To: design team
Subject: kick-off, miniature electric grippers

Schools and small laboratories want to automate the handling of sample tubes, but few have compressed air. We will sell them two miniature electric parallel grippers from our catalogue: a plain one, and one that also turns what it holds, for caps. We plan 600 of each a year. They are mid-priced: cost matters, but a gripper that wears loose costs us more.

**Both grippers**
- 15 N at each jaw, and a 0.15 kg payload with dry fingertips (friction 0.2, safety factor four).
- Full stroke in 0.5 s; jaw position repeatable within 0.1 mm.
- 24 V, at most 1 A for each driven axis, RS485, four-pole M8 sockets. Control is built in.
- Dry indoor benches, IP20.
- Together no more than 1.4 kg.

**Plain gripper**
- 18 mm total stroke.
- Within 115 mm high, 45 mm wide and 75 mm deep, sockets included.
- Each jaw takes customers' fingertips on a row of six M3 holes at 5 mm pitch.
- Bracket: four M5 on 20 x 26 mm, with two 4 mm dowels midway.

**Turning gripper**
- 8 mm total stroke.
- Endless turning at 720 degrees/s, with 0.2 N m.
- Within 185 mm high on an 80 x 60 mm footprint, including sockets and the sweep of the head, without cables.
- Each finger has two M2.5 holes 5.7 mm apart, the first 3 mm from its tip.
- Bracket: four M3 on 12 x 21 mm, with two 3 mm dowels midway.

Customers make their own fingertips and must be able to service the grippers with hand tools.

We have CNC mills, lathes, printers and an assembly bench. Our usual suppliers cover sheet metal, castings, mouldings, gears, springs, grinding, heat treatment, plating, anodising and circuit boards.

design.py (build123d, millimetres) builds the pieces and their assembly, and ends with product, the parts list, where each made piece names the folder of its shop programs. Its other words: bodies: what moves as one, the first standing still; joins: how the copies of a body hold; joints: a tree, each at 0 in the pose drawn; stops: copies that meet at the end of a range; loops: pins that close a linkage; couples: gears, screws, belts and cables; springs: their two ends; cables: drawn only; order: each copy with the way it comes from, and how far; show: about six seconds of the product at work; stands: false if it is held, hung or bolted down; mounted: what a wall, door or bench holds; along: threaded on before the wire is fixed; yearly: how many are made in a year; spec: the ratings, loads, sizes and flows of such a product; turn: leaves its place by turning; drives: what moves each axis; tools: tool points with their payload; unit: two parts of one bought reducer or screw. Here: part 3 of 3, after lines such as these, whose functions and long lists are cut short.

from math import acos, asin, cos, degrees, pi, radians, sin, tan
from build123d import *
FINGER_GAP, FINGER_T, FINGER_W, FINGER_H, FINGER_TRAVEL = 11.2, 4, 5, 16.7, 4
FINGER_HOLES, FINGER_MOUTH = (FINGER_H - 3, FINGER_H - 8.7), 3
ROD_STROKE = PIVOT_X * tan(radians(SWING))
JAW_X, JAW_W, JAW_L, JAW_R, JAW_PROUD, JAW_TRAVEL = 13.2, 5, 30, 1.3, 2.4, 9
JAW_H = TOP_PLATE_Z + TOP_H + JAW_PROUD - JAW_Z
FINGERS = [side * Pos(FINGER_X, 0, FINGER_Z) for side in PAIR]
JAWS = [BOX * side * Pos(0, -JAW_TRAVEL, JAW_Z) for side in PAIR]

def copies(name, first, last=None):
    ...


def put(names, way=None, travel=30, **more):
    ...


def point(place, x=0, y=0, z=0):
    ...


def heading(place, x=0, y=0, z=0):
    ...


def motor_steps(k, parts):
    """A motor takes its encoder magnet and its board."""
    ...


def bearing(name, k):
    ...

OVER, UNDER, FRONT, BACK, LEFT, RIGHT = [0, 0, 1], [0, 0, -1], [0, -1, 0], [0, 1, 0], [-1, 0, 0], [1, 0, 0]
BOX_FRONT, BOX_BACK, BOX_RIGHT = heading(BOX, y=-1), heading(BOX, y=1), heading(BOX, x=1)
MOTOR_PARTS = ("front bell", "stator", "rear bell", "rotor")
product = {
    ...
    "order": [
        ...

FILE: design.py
        {"group": "box gripper", "steps": [
            *motor_steps(3, [f"Motor {part}-2" for part in MOTOR_PARTS]),
            put("Motor bracket-1", OVER), put(copies("Motor screw", 9, 12), OVER), put(copies("Guide dowel", 2), OVER),
            {"group": "guides", "steps": [put("Guide plate-1"), put(copies("Top dowel", 2), OVER), put("Pinion-1", UNDER),
                                          *[put([f"Guide rail-{k}", f"Guide block-{k}"], path=[[0, 0, 0.6], heading(place, x=20)]) for k, place in enumerate(JAWS, 1)],
                                          put(copies("Guide screw", 4), UNDER)]},
            put("@guides", OVER), put(copies("Guide plate screw", 2), OVER), put("Set screw-2", BOX_RIGHT), put(copies("Jaw", 2), OVER), put(copies("Jaw screw", 4), OVER),
            put("Box body-1", UNDER, 95), put(copies("Face screw", 1, 2), BOX_FRONT), put(copies("Face screw", 3, 4), BOX_BACK),
            put(bearing("Tip", 1), OVER), put("Top plate-1", OVER), put(copies("Top screw", 2), OVER, 40),
            {"group": "cover", "steps": [put("Socket cover-1"), put("Panel socket-1", BOX_BACK)]},
            put("Grommet-1", BOX_BACK), put("@cover", BOX_BACK), put(copies("Cover screw", 2), BOX_BACK),
            {"group": "bottom", "steps": [put("Bottom plate-1"), put("Thermal pad-3", OVER)]},
            put("@bottom", UNDER), put(copies("Bottom screw", 4), UNDER)]},
        put("@box gripper", OVER, 120),
    ],
    "show": [
        {"move": {"grip": ROD_STROKE}, "seconds": 0.6},
        {"move": {"grip": 0, "jaws": JAW_TRAVEL}, "seconds": 0.6},
        {"move": {"turn": 360}, "seconds": 1.6},
        {"move": {"grip": ROD_STROKE, "jaws": 0}, "seconds": 0.6},
        {"move": {"grip": 0, "jaws": JAW_TRAVEL}, "seconds": 0.6},
        {"move": {"turn": 0}, "seconds": 1.6},
        {"move": {"jaws": 0}, "seconds": 0.6},
    ],
    "stands": False,
    "mounted": ["Column-1", "Box body-1"],
    "spec": {
        "grams": 1200,
        "volts": 24,
        "ip": 20,
        "work": [{"drive": "grip", "by": "motor", "out": "right finger", "travel": FINGER_TRAVEL, "newtons": 15, "rated": 45},
                 {"drive": "jaws", "by": "motor", "out": "left jaw", "travel": JAW_TRAVEL, "newtons": 15, "rated": 33}],
        "loads": [{"on": "Finger-1", "newtons": 15, "way": RIGHT, "at": point(FINGERS[0], z=FINGER_HOLES[0])},
                  {"on": "Jaw-1", "newtons": 15, "way": BOX_FRONT, "at": point(JAWS[0], JAW_X, 0, JAW_H)},
                  {"joint": "turn", "newton_metres": 0.2}],
    },
}
